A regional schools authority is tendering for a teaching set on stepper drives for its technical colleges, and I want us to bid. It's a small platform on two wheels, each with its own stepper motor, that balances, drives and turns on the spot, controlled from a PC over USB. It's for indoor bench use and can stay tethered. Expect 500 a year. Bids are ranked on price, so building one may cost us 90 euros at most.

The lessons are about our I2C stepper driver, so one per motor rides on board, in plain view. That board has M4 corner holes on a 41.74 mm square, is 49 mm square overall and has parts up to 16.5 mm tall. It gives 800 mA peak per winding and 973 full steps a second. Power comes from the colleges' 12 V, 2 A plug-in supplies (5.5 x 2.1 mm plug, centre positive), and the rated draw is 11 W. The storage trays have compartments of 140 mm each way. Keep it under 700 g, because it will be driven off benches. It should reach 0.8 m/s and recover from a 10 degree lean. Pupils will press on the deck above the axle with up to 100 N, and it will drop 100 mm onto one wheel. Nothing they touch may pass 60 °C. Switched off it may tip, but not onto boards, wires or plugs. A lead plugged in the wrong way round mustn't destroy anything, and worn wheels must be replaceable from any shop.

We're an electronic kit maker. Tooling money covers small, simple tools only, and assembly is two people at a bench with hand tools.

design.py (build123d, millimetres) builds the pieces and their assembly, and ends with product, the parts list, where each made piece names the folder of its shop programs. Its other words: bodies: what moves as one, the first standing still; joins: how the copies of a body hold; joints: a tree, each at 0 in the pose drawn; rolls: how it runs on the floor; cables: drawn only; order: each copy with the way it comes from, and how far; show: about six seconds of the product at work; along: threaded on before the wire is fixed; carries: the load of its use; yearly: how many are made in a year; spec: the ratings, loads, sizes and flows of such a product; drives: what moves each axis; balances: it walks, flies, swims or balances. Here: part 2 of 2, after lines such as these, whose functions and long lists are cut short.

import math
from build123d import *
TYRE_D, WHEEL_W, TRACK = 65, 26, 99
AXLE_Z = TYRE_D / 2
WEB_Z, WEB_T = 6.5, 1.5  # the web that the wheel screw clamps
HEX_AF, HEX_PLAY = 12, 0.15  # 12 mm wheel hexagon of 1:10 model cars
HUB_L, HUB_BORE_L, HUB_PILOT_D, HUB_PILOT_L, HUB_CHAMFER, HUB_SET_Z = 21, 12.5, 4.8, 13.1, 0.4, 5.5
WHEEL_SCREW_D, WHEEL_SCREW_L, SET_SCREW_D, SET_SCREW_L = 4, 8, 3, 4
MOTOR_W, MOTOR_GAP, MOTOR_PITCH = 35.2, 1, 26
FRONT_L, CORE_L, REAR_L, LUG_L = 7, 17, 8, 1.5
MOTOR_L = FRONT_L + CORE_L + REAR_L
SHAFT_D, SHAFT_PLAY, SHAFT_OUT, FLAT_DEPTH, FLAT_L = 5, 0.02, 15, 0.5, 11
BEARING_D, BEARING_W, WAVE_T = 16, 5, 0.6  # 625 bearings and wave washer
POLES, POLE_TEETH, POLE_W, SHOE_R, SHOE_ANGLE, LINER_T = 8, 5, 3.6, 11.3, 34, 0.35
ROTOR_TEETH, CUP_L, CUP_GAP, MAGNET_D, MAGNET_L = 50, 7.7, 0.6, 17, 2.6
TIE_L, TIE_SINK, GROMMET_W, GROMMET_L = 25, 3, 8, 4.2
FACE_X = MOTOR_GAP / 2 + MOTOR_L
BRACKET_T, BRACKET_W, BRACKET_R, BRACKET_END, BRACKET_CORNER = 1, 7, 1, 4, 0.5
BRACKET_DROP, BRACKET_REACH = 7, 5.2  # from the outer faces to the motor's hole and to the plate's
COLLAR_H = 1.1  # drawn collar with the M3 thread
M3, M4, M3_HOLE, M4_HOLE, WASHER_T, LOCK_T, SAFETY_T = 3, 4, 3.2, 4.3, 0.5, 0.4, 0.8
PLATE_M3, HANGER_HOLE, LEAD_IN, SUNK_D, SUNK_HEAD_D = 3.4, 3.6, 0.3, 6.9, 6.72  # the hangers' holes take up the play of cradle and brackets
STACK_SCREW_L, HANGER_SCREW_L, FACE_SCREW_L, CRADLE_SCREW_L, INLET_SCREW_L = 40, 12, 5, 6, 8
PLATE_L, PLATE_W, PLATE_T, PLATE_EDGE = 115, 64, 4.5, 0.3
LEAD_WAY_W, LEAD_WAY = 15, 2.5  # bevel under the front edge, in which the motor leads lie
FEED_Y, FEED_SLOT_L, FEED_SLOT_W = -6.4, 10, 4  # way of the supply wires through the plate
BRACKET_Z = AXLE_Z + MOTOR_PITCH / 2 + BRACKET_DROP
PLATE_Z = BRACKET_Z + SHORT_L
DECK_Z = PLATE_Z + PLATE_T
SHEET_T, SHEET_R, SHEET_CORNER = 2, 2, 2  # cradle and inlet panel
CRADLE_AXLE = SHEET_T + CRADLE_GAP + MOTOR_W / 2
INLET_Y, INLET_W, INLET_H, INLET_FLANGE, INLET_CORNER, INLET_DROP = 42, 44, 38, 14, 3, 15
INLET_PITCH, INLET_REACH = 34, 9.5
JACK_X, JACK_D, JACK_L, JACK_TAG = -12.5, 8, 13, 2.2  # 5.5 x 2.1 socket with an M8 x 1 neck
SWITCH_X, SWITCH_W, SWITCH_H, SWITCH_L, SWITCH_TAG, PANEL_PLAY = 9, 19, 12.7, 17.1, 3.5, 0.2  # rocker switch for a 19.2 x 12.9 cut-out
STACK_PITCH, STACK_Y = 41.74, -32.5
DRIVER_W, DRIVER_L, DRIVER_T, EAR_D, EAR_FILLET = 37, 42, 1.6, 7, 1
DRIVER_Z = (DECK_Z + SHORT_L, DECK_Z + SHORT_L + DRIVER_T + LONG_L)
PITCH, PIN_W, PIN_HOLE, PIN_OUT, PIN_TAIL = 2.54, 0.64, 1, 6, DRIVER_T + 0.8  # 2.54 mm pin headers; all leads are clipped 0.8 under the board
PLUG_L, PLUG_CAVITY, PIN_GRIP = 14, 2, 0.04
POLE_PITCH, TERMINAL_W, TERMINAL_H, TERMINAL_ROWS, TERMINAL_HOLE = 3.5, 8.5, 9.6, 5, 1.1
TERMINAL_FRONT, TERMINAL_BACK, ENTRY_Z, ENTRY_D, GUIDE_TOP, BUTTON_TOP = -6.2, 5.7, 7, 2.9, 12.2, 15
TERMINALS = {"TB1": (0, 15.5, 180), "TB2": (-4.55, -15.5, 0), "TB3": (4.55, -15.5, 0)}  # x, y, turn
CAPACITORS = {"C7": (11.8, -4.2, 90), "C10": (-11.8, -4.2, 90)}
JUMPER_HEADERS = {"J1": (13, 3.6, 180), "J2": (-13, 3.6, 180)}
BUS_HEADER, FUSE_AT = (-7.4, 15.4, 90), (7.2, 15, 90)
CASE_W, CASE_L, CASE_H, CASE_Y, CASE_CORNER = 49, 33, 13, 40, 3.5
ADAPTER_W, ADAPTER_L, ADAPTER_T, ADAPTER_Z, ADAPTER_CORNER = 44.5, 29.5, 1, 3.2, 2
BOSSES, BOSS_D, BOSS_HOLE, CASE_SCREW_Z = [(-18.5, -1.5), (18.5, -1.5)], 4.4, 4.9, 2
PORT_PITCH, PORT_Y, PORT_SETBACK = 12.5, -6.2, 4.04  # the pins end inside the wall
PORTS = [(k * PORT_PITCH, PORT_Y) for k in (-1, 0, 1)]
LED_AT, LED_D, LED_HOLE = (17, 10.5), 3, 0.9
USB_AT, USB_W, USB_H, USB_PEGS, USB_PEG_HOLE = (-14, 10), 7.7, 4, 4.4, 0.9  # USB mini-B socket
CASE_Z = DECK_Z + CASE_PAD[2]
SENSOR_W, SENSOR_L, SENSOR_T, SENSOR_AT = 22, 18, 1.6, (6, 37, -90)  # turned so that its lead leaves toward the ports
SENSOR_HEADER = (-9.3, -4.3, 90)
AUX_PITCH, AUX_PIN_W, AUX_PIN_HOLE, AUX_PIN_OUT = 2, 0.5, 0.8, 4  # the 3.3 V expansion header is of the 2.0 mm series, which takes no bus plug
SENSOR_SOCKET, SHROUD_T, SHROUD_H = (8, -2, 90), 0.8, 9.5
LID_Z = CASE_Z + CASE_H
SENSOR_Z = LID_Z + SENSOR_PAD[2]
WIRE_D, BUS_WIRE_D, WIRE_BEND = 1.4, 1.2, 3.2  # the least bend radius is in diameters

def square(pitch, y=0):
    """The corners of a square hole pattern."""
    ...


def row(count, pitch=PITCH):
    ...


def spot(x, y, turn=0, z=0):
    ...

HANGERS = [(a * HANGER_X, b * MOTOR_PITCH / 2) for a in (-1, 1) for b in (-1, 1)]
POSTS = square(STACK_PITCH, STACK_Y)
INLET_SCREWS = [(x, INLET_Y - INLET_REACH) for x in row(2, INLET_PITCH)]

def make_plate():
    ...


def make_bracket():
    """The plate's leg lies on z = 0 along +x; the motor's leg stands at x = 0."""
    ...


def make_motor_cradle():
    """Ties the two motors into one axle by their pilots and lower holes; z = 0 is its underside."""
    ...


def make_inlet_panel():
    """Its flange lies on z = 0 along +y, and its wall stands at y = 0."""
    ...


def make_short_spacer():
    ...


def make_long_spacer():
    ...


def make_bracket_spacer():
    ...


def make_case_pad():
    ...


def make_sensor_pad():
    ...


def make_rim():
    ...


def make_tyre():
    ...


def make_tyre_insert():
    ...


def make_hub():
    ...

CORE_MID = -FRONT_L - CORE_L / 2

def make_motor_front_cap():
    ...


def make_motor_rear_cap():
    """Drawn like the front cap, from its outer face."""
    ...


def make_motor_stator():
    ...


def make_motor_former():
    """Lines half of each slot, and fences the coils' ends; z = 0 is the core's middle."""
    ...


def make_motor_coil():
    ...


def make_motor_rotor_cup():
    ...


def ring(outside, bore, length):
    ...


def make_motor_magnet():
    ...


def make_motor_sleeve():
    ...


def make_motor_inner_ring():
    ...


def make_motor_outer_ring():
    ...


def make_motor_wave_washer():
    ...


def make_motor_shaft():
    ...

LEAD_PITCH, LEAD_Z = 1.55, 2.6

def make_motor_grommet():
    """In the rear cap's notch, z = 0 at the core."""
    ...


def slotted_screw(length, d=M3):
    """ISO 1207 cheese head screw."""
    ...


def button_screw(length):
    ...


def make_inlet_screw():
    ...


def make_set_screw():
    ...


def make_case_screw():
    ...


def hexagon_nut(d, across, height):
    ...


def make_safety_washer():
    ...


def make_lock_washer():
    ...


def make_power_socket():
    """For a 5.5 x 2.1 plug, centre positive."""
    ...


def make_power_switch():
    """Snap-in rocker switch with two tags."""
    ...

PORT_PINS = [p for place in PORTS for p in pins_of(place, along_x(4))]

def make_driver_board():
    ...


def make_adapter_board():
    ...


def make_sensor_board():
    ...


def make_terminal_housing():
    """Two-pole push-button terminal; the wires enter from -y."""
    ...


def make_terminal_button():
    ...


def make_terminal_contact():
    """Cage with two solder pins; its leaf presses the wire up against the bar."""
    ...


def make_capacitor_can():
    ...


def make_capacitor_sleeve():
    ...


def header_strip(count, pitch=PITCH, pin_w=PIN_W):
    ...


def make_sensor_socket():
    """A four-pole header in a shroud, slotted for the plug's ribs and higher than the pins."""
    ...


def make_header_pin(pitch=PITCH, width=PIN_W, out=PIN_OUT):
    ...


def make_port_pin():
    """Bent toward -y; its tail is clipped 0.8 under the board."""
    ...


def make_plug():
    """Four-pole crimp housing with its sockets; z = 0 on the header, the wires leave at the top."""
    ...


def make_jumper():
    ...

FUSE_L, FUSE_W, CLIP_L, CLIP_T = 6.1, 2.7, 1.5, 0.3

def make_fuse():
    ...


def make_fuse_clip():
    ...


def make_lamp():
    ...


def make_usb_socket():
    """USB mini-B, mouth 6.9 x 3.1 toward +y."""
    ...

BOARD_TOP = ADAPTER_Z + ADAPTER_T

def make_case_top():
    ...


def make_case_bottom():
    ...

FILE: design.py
# ======================================================================== where things stand
def on_axle(side, x):
    """z along the axle and outward, x forward."""
    return Location(Plane((side * x, 0, AXLE_Z), x_dir=(0, -1, 0), z_dir=(side, 0, 0)))


SIDES = (-1, 1)  # left, right
OVER = Rot(180, 0, 0)
MOTORS = [on_axle(side, FACE_X) for side in SIDES]
CORES = [motor * Pos(0, 0, CORE_MID) for motor in MOTORS]
BEARINGS = [motor * Pos(0, 0, z) for motor in MOTORS for z in (-BEARING_W, 1 - MOTOR_L)]
WHEELS = [on_axle(side, TRACK / 2) for side in SIDES]
TYRES = [on_axle(-1, -side * TRACK / 2) for side in SIDES]  # both treads point forward
HUBS = [wheel * spot(0, 0, -90, WEB_Z - HUB_L) for wheel in WHEELS]
BRACKETS = [Location(Plane((math.copysign(FACE_X + BRACKET_T, x), y, BRACKET_Z), x_dir=(-x, 0, 0), z_dir=(0, 0, -1))) for x, y in HANGERS]
FACE_SCREWS = [bracket * Pos(0, 0, BRACKET_DROP) * Rot(0, -90, 0) for bracket in BRACKETS]
CRADLE = Pos(0, 0, AXLE_Z - CRADLE_AXLE)
CRADLE_SCREWS = [motor * Pos(x, side * MOTOR_PITCH / 2, SHEET_T) for side, motor in zip(SIDES, MOTORS) for x in row(2, MOTOR_PITCH)]
INLET = Pos(0, INLET_Y, PLATE_Z) * OVER
JACK, SWITCH = (INLET * Plane.XZ.location * Pos(x, INLET_DROP) for x in (JACK_X, SWITCH_X))
DRIVERS = [Pos(0, STACK_Y, z + DRIVER_T) for z in DRIVER_Z]  # lower, upper: their top faces
BLOCKS = [driver * spot(*place) for driver in DRIVERS for place in TERMINALS.values()]
POLE_PLACES = [block * Pos(x, 0) for block in BLOCKS for x in row(2, POLE_PITCH)]
CANS = [driver * spot(*place) for driver in DRIVERS for place in CAPACITORS.values()]
CASE = Pos(0, CASE_Y, CASE_Z)
ADAPTER = CASE * Pos(0, 0, BOARD_TOP)
SENSOR = spot(*SENSOR_AT, SENSOR_Z + SENSOR_T)
BUS_HEADERS = [driver * spot(*BUS_HEADER) for driver in DRIVERS]
PORT_HEADERS = [ADAPTER * Pos(x, y - PORT_SETBACK + PITCH, PITCH / 2) * Rot(90, 0, 0) for x, y in PORTS]
PLUGS = [header * Pos(0, 0, PITCH) for header in BUS_HEADERS + [SENSOR * spot(*SENSOR_SOCKET)] + PORT_HEADERS]


# ======================================================================== leads
def course(corners, radius):
    """Straight runs from corner to corner, joined by arcs of that radius; slight bends are drawn out longer."""
    corners = [Vector(corner) for corner in corners]
    edges, start = [], corners[0]
    for before, corner, after in zip(corners, corners[1:], corners[2:]):
        coming, going = corner - before, after - corner
        reach = max(radius * math.tan(math.radians(coming.get_angle(going)) / 2), 0.3 * min(coming.length, going.length))
        begin, end = corner - coming.normalized() * reach, corner + going.normalized() * reach
        edges += [Edge.make_line(start, begin), Edge.make_tangent_arc(begin, coming, end)]
        start = end
    return edges + [Edge.make_line(start, corners[-1])]


def cable(colour, d, stations):
    """stations: (point, direction) along the wire."""
    rounded = lambda v: [round(x, 2) for x in v]
    return {"d": d, "finish": colour + " plastic", "through": [["chassis", rounded(p), rounded(way.normalized())] for p, way in stations]}


def wire(colour, *corners):
    edges = course(corners, WIRE_BEND * WIRE_D)
    stations = [(edge @ t, edge % t) for edge in edges if edge.length > 0.5 for t in ((0, 0.5) if edge.geom_type == GeomType.CIRCLE and edge.length > 4 else (0,))]
    return cable(colour, WIRE_D, stations + [(edges[-1] @ 1, edges[-1] % 1)])


def point(place, *local):
    return (place * Pos(*local)).position


def heading(place, *local):
    return point(place, *local) - place.position


def clamped(pole, out):
    """The last two corners of a wire: so far in front of a terminal's mouth, and in its clamp."""
    return point(pole, 0, TERMINAL_FRONT - out, ENTRY_Z), point(pole, 0, 2, ENTRY_Z)


BLUE, RED, GREEN, BLACK, SKY = "#1f4fa8", "#d8323c", "#12876f", "black", "#2a86d8"

# Blue, red, green and black: the corners from the plate's front edge up, and how far each stands out from its terminal
LOWER_RUNS = [([(x, -58.5, z)], out) for x, z, out in ((-8, 63, 4.2), (-6.3, 63, 4.4), (-4.7, 62.5, 7), (-2.8, 62, 7.5))]
UPPER_RUNS = [([(edge, -58.5, 63), (low, -57, 74)], 3.8) for edge, low in ((2.2, -0.8), (3.7, 0.8), (5.4, 4.6), (7, 8))]
EDGE_CORNER = (-PLATE_L / 2 - 0.9, PLATE_Z + LEAD_WAY - WIRE_D)  # the leads lie close in the plate's bevel, off the floor when the vehicle leans forward


def motor_leads(k, runs, edge_x):
    """Blue and red are one winding, green and black the other. They leave the motor one above the other, and pass the plate's edge side by side."""
    leads = []
    for colour, pole, n, (run, out) in zip((BLUE, RED, GREEN, BLACK), POLE_PLACES[6 * k + 2:6 * k + 6], row(4, LEAD_PITCH), runs):
        root = point(MOTORS[k], MOTOR_W / 2, 0, -FRONT_L - CORE_L - LEAD_Z) - Vector(0, 0, n)
        under = (edge_x + n, -40 - 0.5 * n, 45 - 0.8 * n)
        leads.append(wire(colour, root + Vector(0, 3, 0), root - Vector(0, 3.5 + 0.3 * n, 0), under, (edge_x + n, *EDGE_CORNER), *run, *clamped(pole, out)))
    return leads


def supply_wires():
    """The socket's pin goes to the switch. From the switch and from the socket's sleeve each driver has a pair of its own, over the motors and up through the plate."""
    plus, minus = (point(JACK, 0, y, 1.5 - JACK_L) for y in (JACK_TAG, -JACK_TAG))
    inlet, outlet = (point(SWITCH, x, 0, 1.5 - SWITCH_L) for x in (-SWITCH_TAG, SWITCH_TAG))
    level, beside = PLATE_Z - 3.5, WIRE_D + 0.2
    wires = [wire(RED, plus, (plus.X, 20.5, plus.Z), (inlet.X, 20.5, inlet.Z), inlet)]
    for colour, tag, pole, side, out in ((RED, outlet, 0, 1, 9), (BLACK, minus, 1, -1, 12)):
        for driver, lane in enumerate((side * POLE_PITCH / 2, side * (POLE_PITCH / 2 + beside))):
            start, terminal = tag + Vector(side * (driver - 0.5) * beside, 0, 0), POLE_PLACES[6 * driver + pole]
            under = [start, (start.X, start.Y, level), (lane, 2, level), (lane, FEED_Y, level)]
            bow = [(lane, FEED_Y, 69), (lane, out - 8, 86)] if driver else []
            wires.append(wire(colour, *under, *bow, *clamped(terminal, out - 3 if driver else 4.4)))
    return wires


def bus_lead(start, end, bearing, route, turns):
    """Four twisted wires from plug to plug: ground, data, clock, 5 V. They take their first bend side by side, and fan out to the plugs' pitch at both ends."""
    ends = [point(plug, 0, 0, PLUG_L - 1.5) for plug in (start, end)]
    bend, up = WIRE_BEND * BUS_WIRE_D, heading(start, 0, 0, 1)
    first = Edge.make_tangent_arc(ends[0], up, ends[0] + (up + Vector(1, 0, 0).rotate(Axis.Z, bearing)) * bend)
    rest = Edge.make_spline([first @ 1, *map(Vector, route), ends[1]], tangents=[first % 1, heading(end, 0, 0, -1)], scale=False)
    count, fan = round(rest.length / 3), 15
    rows = heading(start, 1, 0, 0), heading(end, 1, 0, 0)
    frames, across = [], rows[0]
    for k in range(count + 1):
        way = rest % (k / count)
        across = (across - way * across.dot(way)).normalized()
        frames.append((rest @ (k / count), across, way.cross(across)))
    twist = math.atan2(rows[1].dot(frames[-1][2]), rows[1].dot(frames[-1][1])) + 2 * math.pi * turns
    packed = BUS_WIRE_D * 0.8
    leads = []
    for colour, x, (u, v) in zip((SKY, BLACK, BLACK, RED), row(4), ((-packed, 0), (0, packed), (0, -packed), (packed, 0))):
        points = []
        for k, (centre, a, b) in enumerate(frames):
            run = rest.length * k / count
            flat = [math.cos(math.pi / 2 * min(length / fan, 1)) ** 2 for length in (run, rest.length - run)]
            angle = twist * min(max((run - 0.6 * fan) / (rest.length - 1.2 * fan), 0), 1)
            twisted = a * (u * math.cos(angle) - v * math.sin(angle)) + b * (u * math.sin(angle) + v * math.cos(angle))
            points.append(centre + (rows[0] * flat[0] + rows[1] * flat[1]) * x + twisted * (1 - sum(flat)))
        stations = [(point(start, x, 0, PIN_OUT), first % 0), *[(first @ t + rows[0] * x, first % t) for t in (0, 0.5, 1)]]
        stations += [(here, after - before) for before, here, after in zip(points, points[1:], points[2:])]
        leads.append(cable(colour, BUS_WIRE_D, stations + [(point(end, x, 0, z), rest % 1) for z in (PLUG_L - 1.5, PIN_OUT)]))
    return leads


# Lower driver, upper driver and sensor: the bearing of the first bend, the way from there, and the turns of the twist
BUS_ROUTES = [
    (128, [(-13.5, -8.5, 86.5), (-18.5, -2.5, 83.5), (-24.5, 0, 79.5), (-24.5, 4, 73.5), (-17.5, 7.5, 71.5)], -1),
    (168, [(-19, -11, 105), (-20, -2, 96), (-23.5, 4, 86), (-28, 7.5, 75), (-24.5, 7, 66.5), (-16, 7.5, 66), (-6, 10, 68.5)], 2),
    (-90, [(5, 10, 95.5), (8.5, 7, 82), (12, 9.3, 71)], 0),
]


if __name__ == "__main__":
    plate, bracket, hub, rim, tyre, insert = make_plate(), make_bracket(), make_hub(), make_rim(), make_tyre(), make_tyre_insert()
    short_spacer, long_spacer, bracket_spacer = make_short_spacer(), make_long_spacer(), make_bracket_spacer()
    stack_screw, hanger_screw, face_screw, tie_screw = slotted_screw(STACK_SCREW_L, M4), slotted_screw(HANGER_SCREW_L), slotted_screw(FACE_SCREW_L), slotted_screw(TIE_L)
    nut, washer, lock_washer, wheel_screw, set_screw, case_screw = hexagon_nut(M4, 7, 3.2), ring(7, M3_HOLE, WASHER_T), make_lock_washer(), button_screw(WHEEL_SCREW_L), make_set_screw(), make_case_screw()
    safety_washer, cradle_screw, inlet_screw = make_safety_washer(), slotted_screw(CRADLE_SCREW_L), make_inlet_screw()
    front_cap, rear_cap, stator, former, coil, grommet = make_motor_front_cap(), make_motor_rear_cap(), make_motor_stator(), make_motor_former(), make_motor_coil(), make_motor_grommet()
    shaft, cup, magnet, sleeve = make_motor_shaft(), make_motor_rotor_cup(), make_motor_magnet(), make_motor_sleeve()
    inner_ring, outer_ring, wave_washer = make_motor_inner_ring(), make_motor_outer_ring(), make_motor_wave_washer()
    driver_board, housing, button, contact = make_driver_board(), make_terminal_housing(), make_terminal_button(), make_terminal_contact()
    can, can_sleeve, fuse, fuse_clip = make_capacitor_can(), make_capacitor_sleeve(), make_fuse(), make_fuse_clip()
    strip_3, strip_4, pin, port_pin, plug, jumper = header_strip(3), header_strip(4), make_header_pin(), make_port_pin(), make_plug(), make_jumper()
    aux_strip, aux_pin = header_strip(4, AUX_PITCH, AUX_PIN_W), make_header_pin(AUX_PITCH, AUX_PIN_W, AUX_PIN_OUT)
    assembly = Compound(children=[
        Pos(0, 0, PLATE_Z) * plate,  # Plate-1
        *[place * bracket for place in BRACKETS],  # Bracket
        *[Pos(x, y, BRACKET_Z) * bracket_spacer for x, y in HANGERS],  # Bracket spacer
        *[Pos(x, y, DECK_Z) * washer for x, y in HANGERS],  # Washer
        *[spot(x, y, 100, DECK_Z + WASHER_T) * hanger_screw for x, y in HANGERS],  # Bracket screw
        *[place * lock_washer for place in FACE_SCREWS + CRADLE_SCREWS],  # Lock washer
        *[place * Pos(0, 0, LOCK_T) * face_screw for place in FACE_SCREWS],  # Face screw
        CRADLE * make_motor_cradle(),  # Motor cradle-1
        *[place * Pos(0, 0, LOCK_T) * cradle_screw for place in CRADLE_SCREWS],  # Cradle screw
        INLET * make_inlet_panel(),  # Inlet panel-1
        *[Pos(x, y, DECK_Z - (SUNK_D - SUNK_HEAD_D) / 2) * inlet_screw for x, y in INLET_SCREWS],  # Inlet screw
        JACK * make_power_socket(),  # Power socket-1
        JACK * Pos(0, 0, -SHEET_T) * OVER * hexagon_nut(JACK_D, 10, 2),  # Socket nut-1
        SWITCH * make_power_switch(),  # Power switch-1
        *[motor * front_cap for motor in MOTORS],  # Motor front cap
        *[motor * Pos(0, 0, -MOTOR_L) * OVER * rear_cap for motor in MOTORS],  # Motor rear cap
        *[core * stator for core in CORES],  # Motor stator
        *[core * turn * former for core in CORES for turn in (Pos(), OVER)],  # Motor former
        *[core * Rot(0, 0, k * 360 / POLES) * coil for core in CORES for k in range(POLES)],  # Motor coil
        *[core * OVER * Pos(0, 0, CORE_L / 2) * grommet for core in CORES],  # Motor grommet
        *[motor * Pos(x, y, TIE_SINK - MOTOR_L) * OVER * tie_screw for motor in MOTORS for x, y in square(MOTOR_PITCH)],  # Motor tie screw
        *[motor * wave_washer for motor in MOTORS],  # Motor wave washer
        *[place * outer_ring for place in BEARINGS],  # Motor bearing outer ring
        *[place * inner_ring for place in BEARINGS],  # Motor bearing inner ring
        *[motor * shaft for motor in MOTORS],  # Motor shaft
        *[core * turn * cup for core in CORES for turn in (Pos(), OVER * Rot(0, 0, 180 / ROTOR_TEETH))],  # Motor rotor cup
        *[core * Pos(0, 0, -MAGNET_L / 2) * magnet for core in CORES],  # Motor magnet
        *[core * turn * Pos(0, 0, CUP_GAP / 2 + CUP_L) * sleeve for core in CORES for turn in (Pos(), OVER)],  # Motor sleeve
        *[place * hub for place in HUBS],  # Hub
        *[place * Pos(0, SHAFT_D / 2 - FLAT_DEPTH + SET_SCREW_L, HUB_SET_Z) * Rot(-90, 0, 0) * set_screw for place in HUBS],  # Set screw
        *[wheel * rim for wheel in WHEELS],  # Rim
        *[wheel * insert for wheel in WHEELS],  # Tyre insert
        *[place * tyre for place in TYRES],  # Tyre
        *[wheel * Pos(0, 0, WEB_Z + WEB_T) * wheel_screw for wheel in WHEELS],  # Wheel screw
        *[Pos(x, y, PLATE_Z - SAFETY_T) * safety_washer for x, y in POSTS],  # Safety washer
        *[Pos(x, y, PLATE_Z - SAFETY_T) * OVER * stack_screw for x, y in POSTS],  # Stack screw
        *[Pos(x, y, DECK_Z) * short_spacer for x, y in POSTS],  # Short spacer
        *[Pos(x, y, DRIVER_Z[0] + DRIVER_T) * long_spacer for x, y in POSTS],  # Long spacer
        *[Pos(x, y, DRIVER_Z[1] + DRIVER_T) * nut for x, y in POSTS],  # Nut
        *[Pos(0, STACK_Y, z) * driver_board for z in DRIVER_Z],  # Driver board
        *[block * housing for block in BLOCKS],  # Terminal housing
        *[pole * button for pole in POLE_PLACES],  # Terminal button
        *[pole * contact for pole in POLE_PLACES],  # Terminal contact
        *[place * can for place in CANS],  # Capacitor can
        *[place * can_sleeve for place in CANS],  # Capacitor sleeve
        *[driver * spot(*FUSE_AT) * fuse for driver in DRIVERS],  # Fuse
        *[driver * spot(*FUSE_AT) * Pos(x, 0) * fuse_clip for driver in DRIVERS for x in row(2, FUSE_L - CLIP_L)],  # Fuse clip
        *[driver * spot(*place) * strip_3 for driver in DRIVERS for place in JUMPER_HEADERS.values()],  # Jumper header
        *[driver * spot(*place) * Pos(x, 0) * pin for driver in DRIVERS for place in JUMPER_HEADERS.values() for x in row(3)],  # Jumper pin
        *[driver * spot(*JUMPER_HEADERS["J1"]) * Pos(x, 0, PITCH) * jumper for driver, x in zip(DRIVERS, row(2, -PITCH))],  # Address jumper
        *[place * strip_4 for place in BUS_HEADERS],  # Bus header
        *[place * Pos(x, 0) * pin for place in BUS_HEADERS for x in row(4)],  # Bus pin
        Pos(0, CASE_Y, DECK_Z) * make_case_pad(),  # Case pad-1
        CASE * make_case_bottom(),  # Case bottom-1
        CASE * make_case_top(),  # Case top-1
        *[CASE * Pos(x, y, CASE_SCREW_Z) * OVER * case_screw for x, y in BOSSES],  # Case screw
        CASE * Pos(0, 0, ADAPTER_Z) * make_adapter_board(),  # Adapter board-1
        *[place * strip_4 for place in PORT_HEADERS],  # Port header
        *[ADAPTER * Pos(x, y) * port_pin for x, y in PORT_PINS],  # Port pin
        ADAPTER * Pos(*LED_AT) * make_lamp(),  # Lamp-1
        ADAPTER * Pos(*USB_AT) * make_usb_socket(),  # USB socket-1
        spot(*SENSOR_AT, LID_Z) * make_sensor_pad(),  # Sensor pad-1
        spot(*SENSOR_AT, SENSOR_Z) * make_sensor_board(),  # Sensor board-1
        SENSOR * spot(*SENSOR_SOCKET) * make_sensor_socket(),  # Sensor socket-1
        *[SENSOR * spot(*SENSOR_SOCKET) * Pos(x, 0) * pin for x in row(4)],  # Socket pin
        SENSOR * spot(*SENSOR_HEADER) * aux_strip,  # Sensor header-1
        *[SENSOR * spot(*SENSOR_HEADER) * Pos(x, 0) * aux_pin for x in row(4, AUX_PITCH)],  # Sensor pin
        *[place * plug for place in PLUGS],  # Bus plug
    ])


def copies(name, each=1, index=0):
    """The copies of a piece in one of its sets: the second motor's coils are copies("Motor coil", 8, 1)."""
    return [f"{name}-{each * index + k + 1}" for k in range(each)]


def thread(male, d, pitch, start, end):
    return {"male": male, "d": d, "pitch": pitch, "from": list(start), "to": list(end)}


def slotted(length, extra="", d=M3, pitch=0.5):
    return {"bought": f"slotted cheese head screw ISO 1207 M{d}x{length}{extra}", "material": "steel", "finish": "zinc steel", "threads": [thread(True, d, pitch, (0, 0, 0), (0, 0, -length))]}


def part_of(unit, material, finish, grams, **more):
    return {"bought": unit, "material": material, "finish": finish, "grams": grams, **more}


MOTOR = "hybrid stepper motor NEMA 14, 1.8 deg, 0.8 A, 6.5 ohm, 0.14 N m, 32 long at most"
WHEEL = "model car wheel 1:10, 65 x 26, 12 mm hexagon, tyre and insert ready glued"
TERMINAL = "push-button terminal block, 2 poles, 3.5 pitch, 1.5 mm2, 5 A"
CAPACITOR = "electrolytic capacitor 100 uF 35 V"
FUSE = "SMD fuse 2 A slow in its clips"
HEADER_3, HEADER_4, HEADER_90 = "pin header 1 x 3, 2.54 pitch", "pin header 1 x 4, 2.54 pitch", "angled pin header 1 x 4, 2.54 pitch"
KEYED_HEADER, AUX_HEADER = "shrouded and keyed pin header 1 x 4, 2.54 pitch", "pin header 1 x 4, 2.0 pitch"
STATOR_PARTS = {"Motor front cap": 1, "Motor rear cap": 1, "Motor stator": 1, "Motor former": 2, "Motor coil": POLES, "Motor grommet": 1, "Motor tie screw": 4, "Motor wave washer": 1, "Motor bearing outer ring": 2}
ROTOR_PARTS = {"Motor shaft": 1, "Motor rotor cup": 2, "Motor magnet": 1, "Motor sleeve": 2, "Motor bearing inner ring": 2}
WHEEL_PARTS = {"Hub": 1, "Set screw": 1, "Rim": 1, "Tyre insert": 1, "Tyre": 1, "Wheel screw": 1}
UP, DOWN, FORWARD, REARWARD = [0, 0, 1], [0, 0, -1], [0, -1, 0], [0, 1, 0]


def set_of(parts, index):
    return [copy for name, each in parts.items() for copy in copies(name, each, index)]


def put(names, way, travel):
    return {"put": names, "from": way, "travel": travel}


def driver_group(k):
    units = [{"Fuse": 1, "Fuse clip": 2}, {"Bus header": 1, "Bus pin": 4}]
    steps = [put(set_of(unit, k), UP, 15) for unit in units]
    for unit, count in (({"Jumper header": 1, "Jumper pin": 3}, 2), ({"Terminal housing": 1, "Terminal button": 2, "Terminal contact": 2}, 3), ({"Capacitor can": 1, "Capacitor sleeve": 1}, 2)):
        steps += [put(set_of(unit, count * k + n), UP, 25) for n in range(count)]
    return {"group": f"driver {k + 1}", "steps": [{"put": copies("Driver board", 1, k)}, *steps, put(copies("Address jumper", 1, k), UP, 25)]}


def axle_group():
    """The motors drop into the cradle's saddles, which line up their shafts; then the brackets are tightened with their legs on a flat."""
    steps = [{"put": ["Motor cradle-1"]}]
    for k, side in enumerate(SIDES):
        steps += [put(set_of(STATOR_PARTS | ROTOR_PARTS, k), UP, 30), put(copies("Lock washer", 2, k + 2), [side, 0, 0], 25), put(copies("Cradle screw", 2, k), [side, 0, 0], 25)]
    for k, side in enumerate(SIDES):
        steps += [put(copies(name, 2, k), [side, 0, 0], 25) for name in ("Bracket", "Lock washer", "Face screw")]
    return {"group": "axle", "steps": steps}


def wheel_steps(k):
    outward = [SIDES[k], 0, 0]
    return [put(copies("Hub", 1, k), outward, 20), put(copies("Set screw", 1, k), FORWARD, 10), put(set_of({"Rim": 1, "Tyre insert": 1, "Tyre": 1}, k), outward, 30), put(copies("Wheel screw", 1, k), outward, 20)]


def soldered(name, each, boards):
    return [[copy, board_copy, "solder"] for k, board_copy in enumerate(boards) for copy in copies(name, each, k)]


DRIVER_BOARDS, ADAPTER_BOARD, SENSOR_BOARD = copies("Driver board", 2), ["Adapter board-1"], ["Sensor board-1"]

product = {
    "name": "Two-wheeled stepper platform",
    "yearly": 500,
    "pieces": {
        "Plate": {"folder": "plate", "material": "PVC", "finish": "#6f757a plastic", "threads": [thread(False, M4, 0.7, (x, y, 0), (x, y, PLATE_T)) for x, y in POSTS]},
        # The cradle takes the wheels' bending moment: after a 100 mm drop onto one wheel, 2,800 N mm (190 MPa) at most, and 230 N mm (200 MPa) in a bracket
        "Bracket": {"folder": "bracket", "material": "steel HC300LA", "finish": "nickel", "threads": [thread(False, M3, 0.5, (BRACKET_REACH, 0, 0), (BRACKET_REACH, 0, BRACKET_T + COLLAR_H))]},  # a cold-forming grade with at least 300 MPa yield; its collar is to be tried
        "Motor cradle": {"folder": "motor_cradle", "material": "mild steel S235", "finish": "zinc steel"},
        "Inlet panel": {"folder": "inlet_panel", "material": "mild steel S235", "finish": "zinc steel",
                        "threads": [thread(False, M3, 0.5, (x, INLET_REACH, 0), (x, INLET_REACH, SHEET_T)) for x in row(2, INLET_PITCH)]},
        "Bracket spacer": {"folder": "bracket_spacer", "material": "PA6", "finish": "black plastic"},
        "Short spacer": {"folder": "short_spacer", "material": "PA6", "finish": "black plastic"},
        "Long spacer": {"folder": "long_spacer", "material": "PA6", "finish": "black plastic"},
        "Hub": {"folder": "hub", "material": "aluminium 6061-T6", "finish": "aluminium",
                "threads": [thread(False, WHEEL_SCREW_D, 0.7, (0, 0, HUB_L), (0, 0, HUB_PILOT_L)), thread(False, SET_SCREW_D, 0.5, (0, HEX_AF / 2, HUB_SET_Z), (0, SHAFT_D / 2, HUB_SET_Z))]},
        # The boards' green is their solder mask
        "Driver board": {"folder": "driver_board", "material": "FR4", "finish": "#13893b plastic"},
        "Adapter board": {"folder": "adapter_board", "material": "FR4", "finish": "#13893b plastic"},
        "Sensor board": {"folder": "sensor_board", "material": "FR4", "finish": "#13893b plastic"},
        "Case top": {"folder": "case_top", "material": "ABS", "finish": "white plastic"},
        "Case bottom": {"folder": "case_bottom", "material": "ABS", "finish": "white plastic"},
        "Case pad": {"folder": "case_pad", "material": "foam", "finish": "black foam"},
        "Sensor pad": {"folder": "sensor_pad", "material": "foam", "finish": "black foam"},
        "Rim": part_of(WHEEL, "ABS", "#dcdcdc paint", 12.5),
        "Tyre": part_of(WHEEL, "rubber NR", "#333336 rubber", 14.5),
        "Tyre insert": part_of(WHEEL, "foam", "grey foam", 0.8),
        "Motor front cap": part_of(MOTOR, "aluminium", "aluminium", 14, threads=[thread(False, 3, 0.5, (x, y, 0), (x, y, -FRONT_L)) for x, y in square(MOTOR_PITCH)]),
        "Motor rear cap": part_of(MOTOR, "aluminium", "aluminium", 13),
        "Motor stator": part_of(MOTOR, "steel", "#3a3a3c paint", 70),  # a stack of laminations
        "Motor former": part_of(MOTOR, "PA6", "#d9cfb0 plastic", 0.9),
        "Motor coil": part_of(MOTOR, "copper", "copper", 1.9),
        "Motor grommet": part_of(MOTOR, "PA6", "black plastic", 0.1),
        "Motor tie screw": part_of(MOTOR, "steel", "zinc steel", 1.6, threads=[thread(True, 3, 0.5, (0, 0, 0), (0, 0, -TIE_L))]),
        "Motor wave washer": part_of(MOTOR, "steel", "blackened steel", 0.2),
        "Motor bearing outer ring": part_of(MOTOR, "steel", "steel", 3.8),
        "Motor bearing inner ring": part_of(MOTOR, "steel", "steel", 1),
        "Motor shaft": part_of(MOTOR, "stainless steel", "stainless steel", 7),
        "Motor rotor cup": part_of(MOTOR, "steel", "steel", 14.5),
        "Motor magnet": part_of(MOTOR, "steel", "nickel", 4),
        "Motor sleeve": part_of(MOTOR, "PA6", "white plastic", 0.05),
        "Terminal housing": part_of(TERMINAL, "PA6", "#f08432 plastic", 0.9),
        "Terminal button": part_of(TERMINAL, "PA6", "white plastic", 0.08),
        "Terminal contact": part_of(TERMINAL, "copper", "tin", 0.2),
        "Capacitor can": part_of(CAPACITOR, "aluminium", "aluminium", 1.8),
        "Capacitor sleeve": part_of(CAPACITOR, "PET", "black plastic", 0.15),
        "Fuse": part_of(FUSE, "ceramic", "#e8e2d4 plastic", 0.12),
        "Fuse clip": part_of(FUSE, "brass", "brass", 0.04),
        "Jumper header": part_of(HEADER_3, "PA6", "black plastic", 0.06),
        "Jumper pin": part_of(HEADER_3, "brass", "tin", 0.04),
        "Bus header": part_of(HEADER_4, "PA6", "black plastic", 0.08),
        "Bus pin": part_of(HEADER_4, "brass", "tin", 0.04),
        "Sensor header": part_of(AUX_HEADER, "PA6", "black plastic", 0.04),
        "Sensor pin": part_of(AUX_HEADER, "brass", "tin", 0.02),
        "Sensor socket": part_of(KEYED_HEADER, "PA6", "black plastic", 0.3),
        "Socket pin": part_of(KEYED_HEADER, "brass", "tin", 0.04),
        "Port header": part_of(HEADER_90, "PA6", "black plastic", 0.08),
        "Port pin": part_of(HEADER_90, "brass", "tin", 0.04),
        "Address jumper": part_of("jumper, 2.54 pitch", "PA6", "black plastic", 0.1),
        "Bus plug": part_of("keyed crimp plug 1 x 4 with sockets, 2.54 pitch", "PA6", "black plastic", 0.5),
        "Lamp": part_of("LED 3 mm red, 2 V 5 mA", "epoxy", "#b3261e plastic", 0.1),
        "USB socket": part_of("USB mini-B socket, 5 V 0.5 A", "brass", "nickel", 0.8),
        "Power socket": part_of("DC panel socket 5.5 x 2.1, 30 V 5 A", "brass", "nickel", 3, threads=[thread(True, JACK_D, 1, (0, 0, 0), (0, 0, -8))]),
        "Socket nut": {"bought": "panel nut M8 x 1", "material": "brass", "finish": "nickel", "threads": [thread(False, JACK_D, 1, (0, 0, 0), (0, 0, 2))]},
        "Power switch": part_of("snap-in rocker switch, 1 pole, 30 V DC 6 A", "PA6", "black plastic", 4),
        "Stack screw": slotted(STACK_SCREW_L, d=M4, pitch=0.7),  # the plate's thread only keeps it standing; the nut clamps plate and stack against its head
        "Bracket screw": slotted(HANGER_SCREW_L, " with locking patch"),
        "Cradle screw": slotted(CRADLE_SCREW_L),
        "Inlet screw": {"bought": f"ISO10642 M3x{INLET_SCREW_L}", "finish": "zinc steel"},
        "Safety washer": {"bought": "serrated safety washer 4.3 x 7 x 0.8", "material": "steel", "finish": "zinc steel"},  # it keeps its screw from turning while the nut is undone
        "Face screw": slotted(FACE_SCREW_L),
        "Lock washer": {"bought": "toothed lock washer DIN 6797 A 3.2", "material": "steel", "finish": "zinc steel"},
        "Washer": {"bought": "ISO7089 M3"},
        "Nut": {"bought": "ISO4032 M4"},
        "Wheel screw": {"bought": f"ISO7380 M{WHEEL_SCREW_D}x{WHEEL_SCREW_L}", "finish": "zinc steel"},  # bought with a polyamide locking patch
        "Set screw": {"bought": f"ISO4026 M{SET_SCREW_D}x{SET_SCREW_L}"},  # bought with a polyamide locking patch
        "Case screw": {"bought": "TAPPING 2.2x8"},
    },
    "bodies": {"chassis": ["Plate-1"], "left wheel": set_of(ROTOR_PARTS | WHEEL_PARTS, 0), "right wheel": set_of(ROTOR_PARTS | WHEEL_PARTS, 1)},

    "joins": [
        *[[f"Tyre-{k}", f"Rim-{k}", "glue"] for k in (1, 2)],
        ["Power switch-1", "Inlet panel-1", "snap"],
        # The pads are foam tape, self-adhesive on both faces
        ["Case pad-1", "Plate-1", "glue"], ["Case bottom-1", "Case pad-1", "glue"], ["Sensor pad-1", "Case top-1", "glue"], ["Sensor board-1", "Sensor pad-1", "glue"],
        *soldered("Terminal contact", 6, DRIVER_BOARDS), *soldered("Capacitor can", 2, DRIVER_BOARDS), *soldered("Fuse clip", 2, DRIVER_BOARDS), *soldered("Jumper pin", 6, DRIVER_BOARDS),
        *soldered("Bus pin", 4, DRIVER_BOARDS), *soldered("Socket pin", 4, SENSOR_BOARD), *soldered("Sensor pin", 4, SENSOR_BOARD),
        *soldered("Port pin", 12, ADAPTER_BOARD), *soldered("Lamp", 1, ADAPTER_BOARD), *soldered("USB socket", 1, ADAPTER_BOARD),
        # Plugs and jumpers grip their pins with sprung metal sockets, and pull off by hand
        *[[f"Bus plug-{k // 4 + 1}", pin_copy, "press"] for k, pin_copy in enumerate(copies("Bus pin", 8) + copies("Socket pin", 4) + copies("Port pin", 12))],
        *[[f"Address jumper-{k}", f"Jumper pin-{n}", "press"] for k, pins in ((1, (2, 3)), (2, (7, 8))) for n in pins],
    ],
    "joints": [{"name": name, "type": "hinge", "on": "chassis", "moves": name, "at": [side * FACE_X, 0, AXLE_Z], "axis": [1, 0, 0]} for name, side in zip(("left wheel", "right wheel"), SIDES)],
    # The drivers run at 566 mA peak (0.07 N m, 2.1 W a motor: the cases stay near 50 C) and hold at 336 mA; the firmware must allow their full 800 mA (0.1 N m) for only 5 s in any minute, and never for holding.
    "drives": [{"joint": name, "by": [f"Motor stator-{k + 1}", f"Motor rotor cup-{2 * k + 1}"], "rated": 0.07, "peak": 0.1, "speed": 1750} for k, name in enumerate(("left wheel", "right wheel"))],
    "rolls": {"along": FORWARD, "wheels": [["left wheel", "Tyre-1"], ["right wheel", "Tyre-2"]]},
    # No caster. The centre of mass is over the axle, and a lean grows with a time constant of 0.18 s; righting 12 degrees takes 0.02 N m a wheel.
    # The adapter's controller reads gyro and accelerometer and renews both drivers' target positions 200 times a second; the host only sends travel commands.
    # The sensor is 37 mm behind the axle: the controller must take off what a turn adds to the accelerometer there, worked out from the step rates.
    # Switched off, it leans on the heads of the front stack screws or on the inlet panel's feet, with leads and plugs off the floor.
    "balances": True,
    # Rails:
    #   12 V, 0.5 A running and 1.3 A at most, from a short-circuit-proof plug-in unit of 2 A: power socket, power switch, then one red and black pair of 0.5 mm2 to each driver's TB1;
    #     on each board fuse F1 (2 A slow) and diode D1. The drivers bear 9 to 29 V.
    #   5 V, 0.1 A: the host's USB at the adapter's socket; it feeds the adapter and, through a self-resetting 200 mA fuse and port 3, the sensor.
    #   5 V, 10 mA: each driver chip's own regulator, kept off the bus by the open bridge JP3.
    # Left motor, 0.8 A peak a winding: lower driver, TB2 (blue, red) and TB3 (green, black). Right motor: upper driver, likewise.
    # Bus leads (ground, data, clock, 5 V): port 1 to the lower driver, port 2 to the upper driver, port 3 to the tilt sensor.
    #   The plugs are keyed at adapter and sensor; one that is turned round on a driver's bare header only trips the 200 mA fuse. None fits the sensor's expansion header.
    # It has no brake, encoder or fan: the drivers hold the wheels by current and stop on a bus command, and the power switch cuts both.
    "cables": [
        *motor_leads(0, LOWER_RUNS, -5.8),
        *motor_leads(1, UPPER_RUNS, 4.6),
        *supply_wires(),
        *[lead for k, route in enumerate(BUS_ROUTES) for lead in bus_lead(PLUGS[k], PLUGS[k + 3], *route)],
    ],
    "order": [
        driver_group(0), driver_group(1), axle_group(),
        {"group": "adapter board", "steps": [{"put": ADAPTER_BOARD}, put(["USB socket-1"], UP, 10), *[put(set_of({"Port header": 1, "Port pin": 4}, k), UP, 10) for k in range(3)], put(["Lamp-1"], UP, 10)]},
        {"group": "adapter", "steps": [{"put": ["Case top-1"]}, put(["@adapter board"], DOWN, 15), put(["Case bottom-1"], DOWN, 10), put(copies("Case screw", 2), DOWN, 12), put(["Case pad-1"], DOWN, 5)]},
        {"group": "sensor", "steps": [{"put": SENSOR_BOARD}, put(["Sensor socket-1", *copies("Socket pin", 4)], UP, 10), put(["Sensor header-1", *copies("Sensor pin", 4)], UP, 10), put(["Sensor pad-1"], DOWN, 5)]},
        {"group": "inlet", "steps": [{"put": ["Inlet panel-1"]}, put(["Power socket-1"], REARWARD, 20), put(["Socket nut-1"], FORWARD, 15), put(["Power switch-1"], REARWARD, 25)]},
        {"put": ["Plate-1"]},
        put(copies("Safety washer", 4), DOWN, 5), put(copies("Stack screw", 4), DOWN, 45),
        put(["@inlet"], DOWN, 10), put(copies("Inlet screw", 2), UP, 15),  # its wires are led up through the slot
        put(copies("Bracket spacer", 4), DOWN, 10), put(["@axle"], DOWN, 15), put(copies("Washer", 4), UP, 10), put(copies("Bracket screw", 4), UP, 20),
        put(["@adapter"], UP, 20), put(copies("Bus plug", 3, 1), FORWARD, 10), put(["@sensor"], UP, 20), put(["Bus plug-3"], UP, 15),
        put(copies("Short spacer", 4), UP, 40), put(["@driver 1"], UP, 40),
        put(["Bus plug-1"], UP, 15),  # with it the left motor's leads and one supply pair go into the lower driver, while its buttons lie open
        put(copies("Long spacer", 4), UP, 35), put(["@driver 2"], UP, 20), put(copies("Nut", 4), UP, 10),
        put(["Bus plug-2"], UP, 15),  # and the right motor's leads and the other pair into the upper one
        *wheel_steps(0), *wheel_steps(1),
    ],
    "show": [
        {"move": {"roll": 250}, "seconds": 2},
        {"move": {"roll": -120}, "seconds": 2.6},
        {"move": {"roll": 0}, "seconds": 1.4},
    ],
    "carries": [{"on": copies("Bracket screw", 4), "newtons": 100}],  # a hand that presses on the deck over the axle
    "spec": {"grams": 575, "volts": 12, "watts": 11},
}
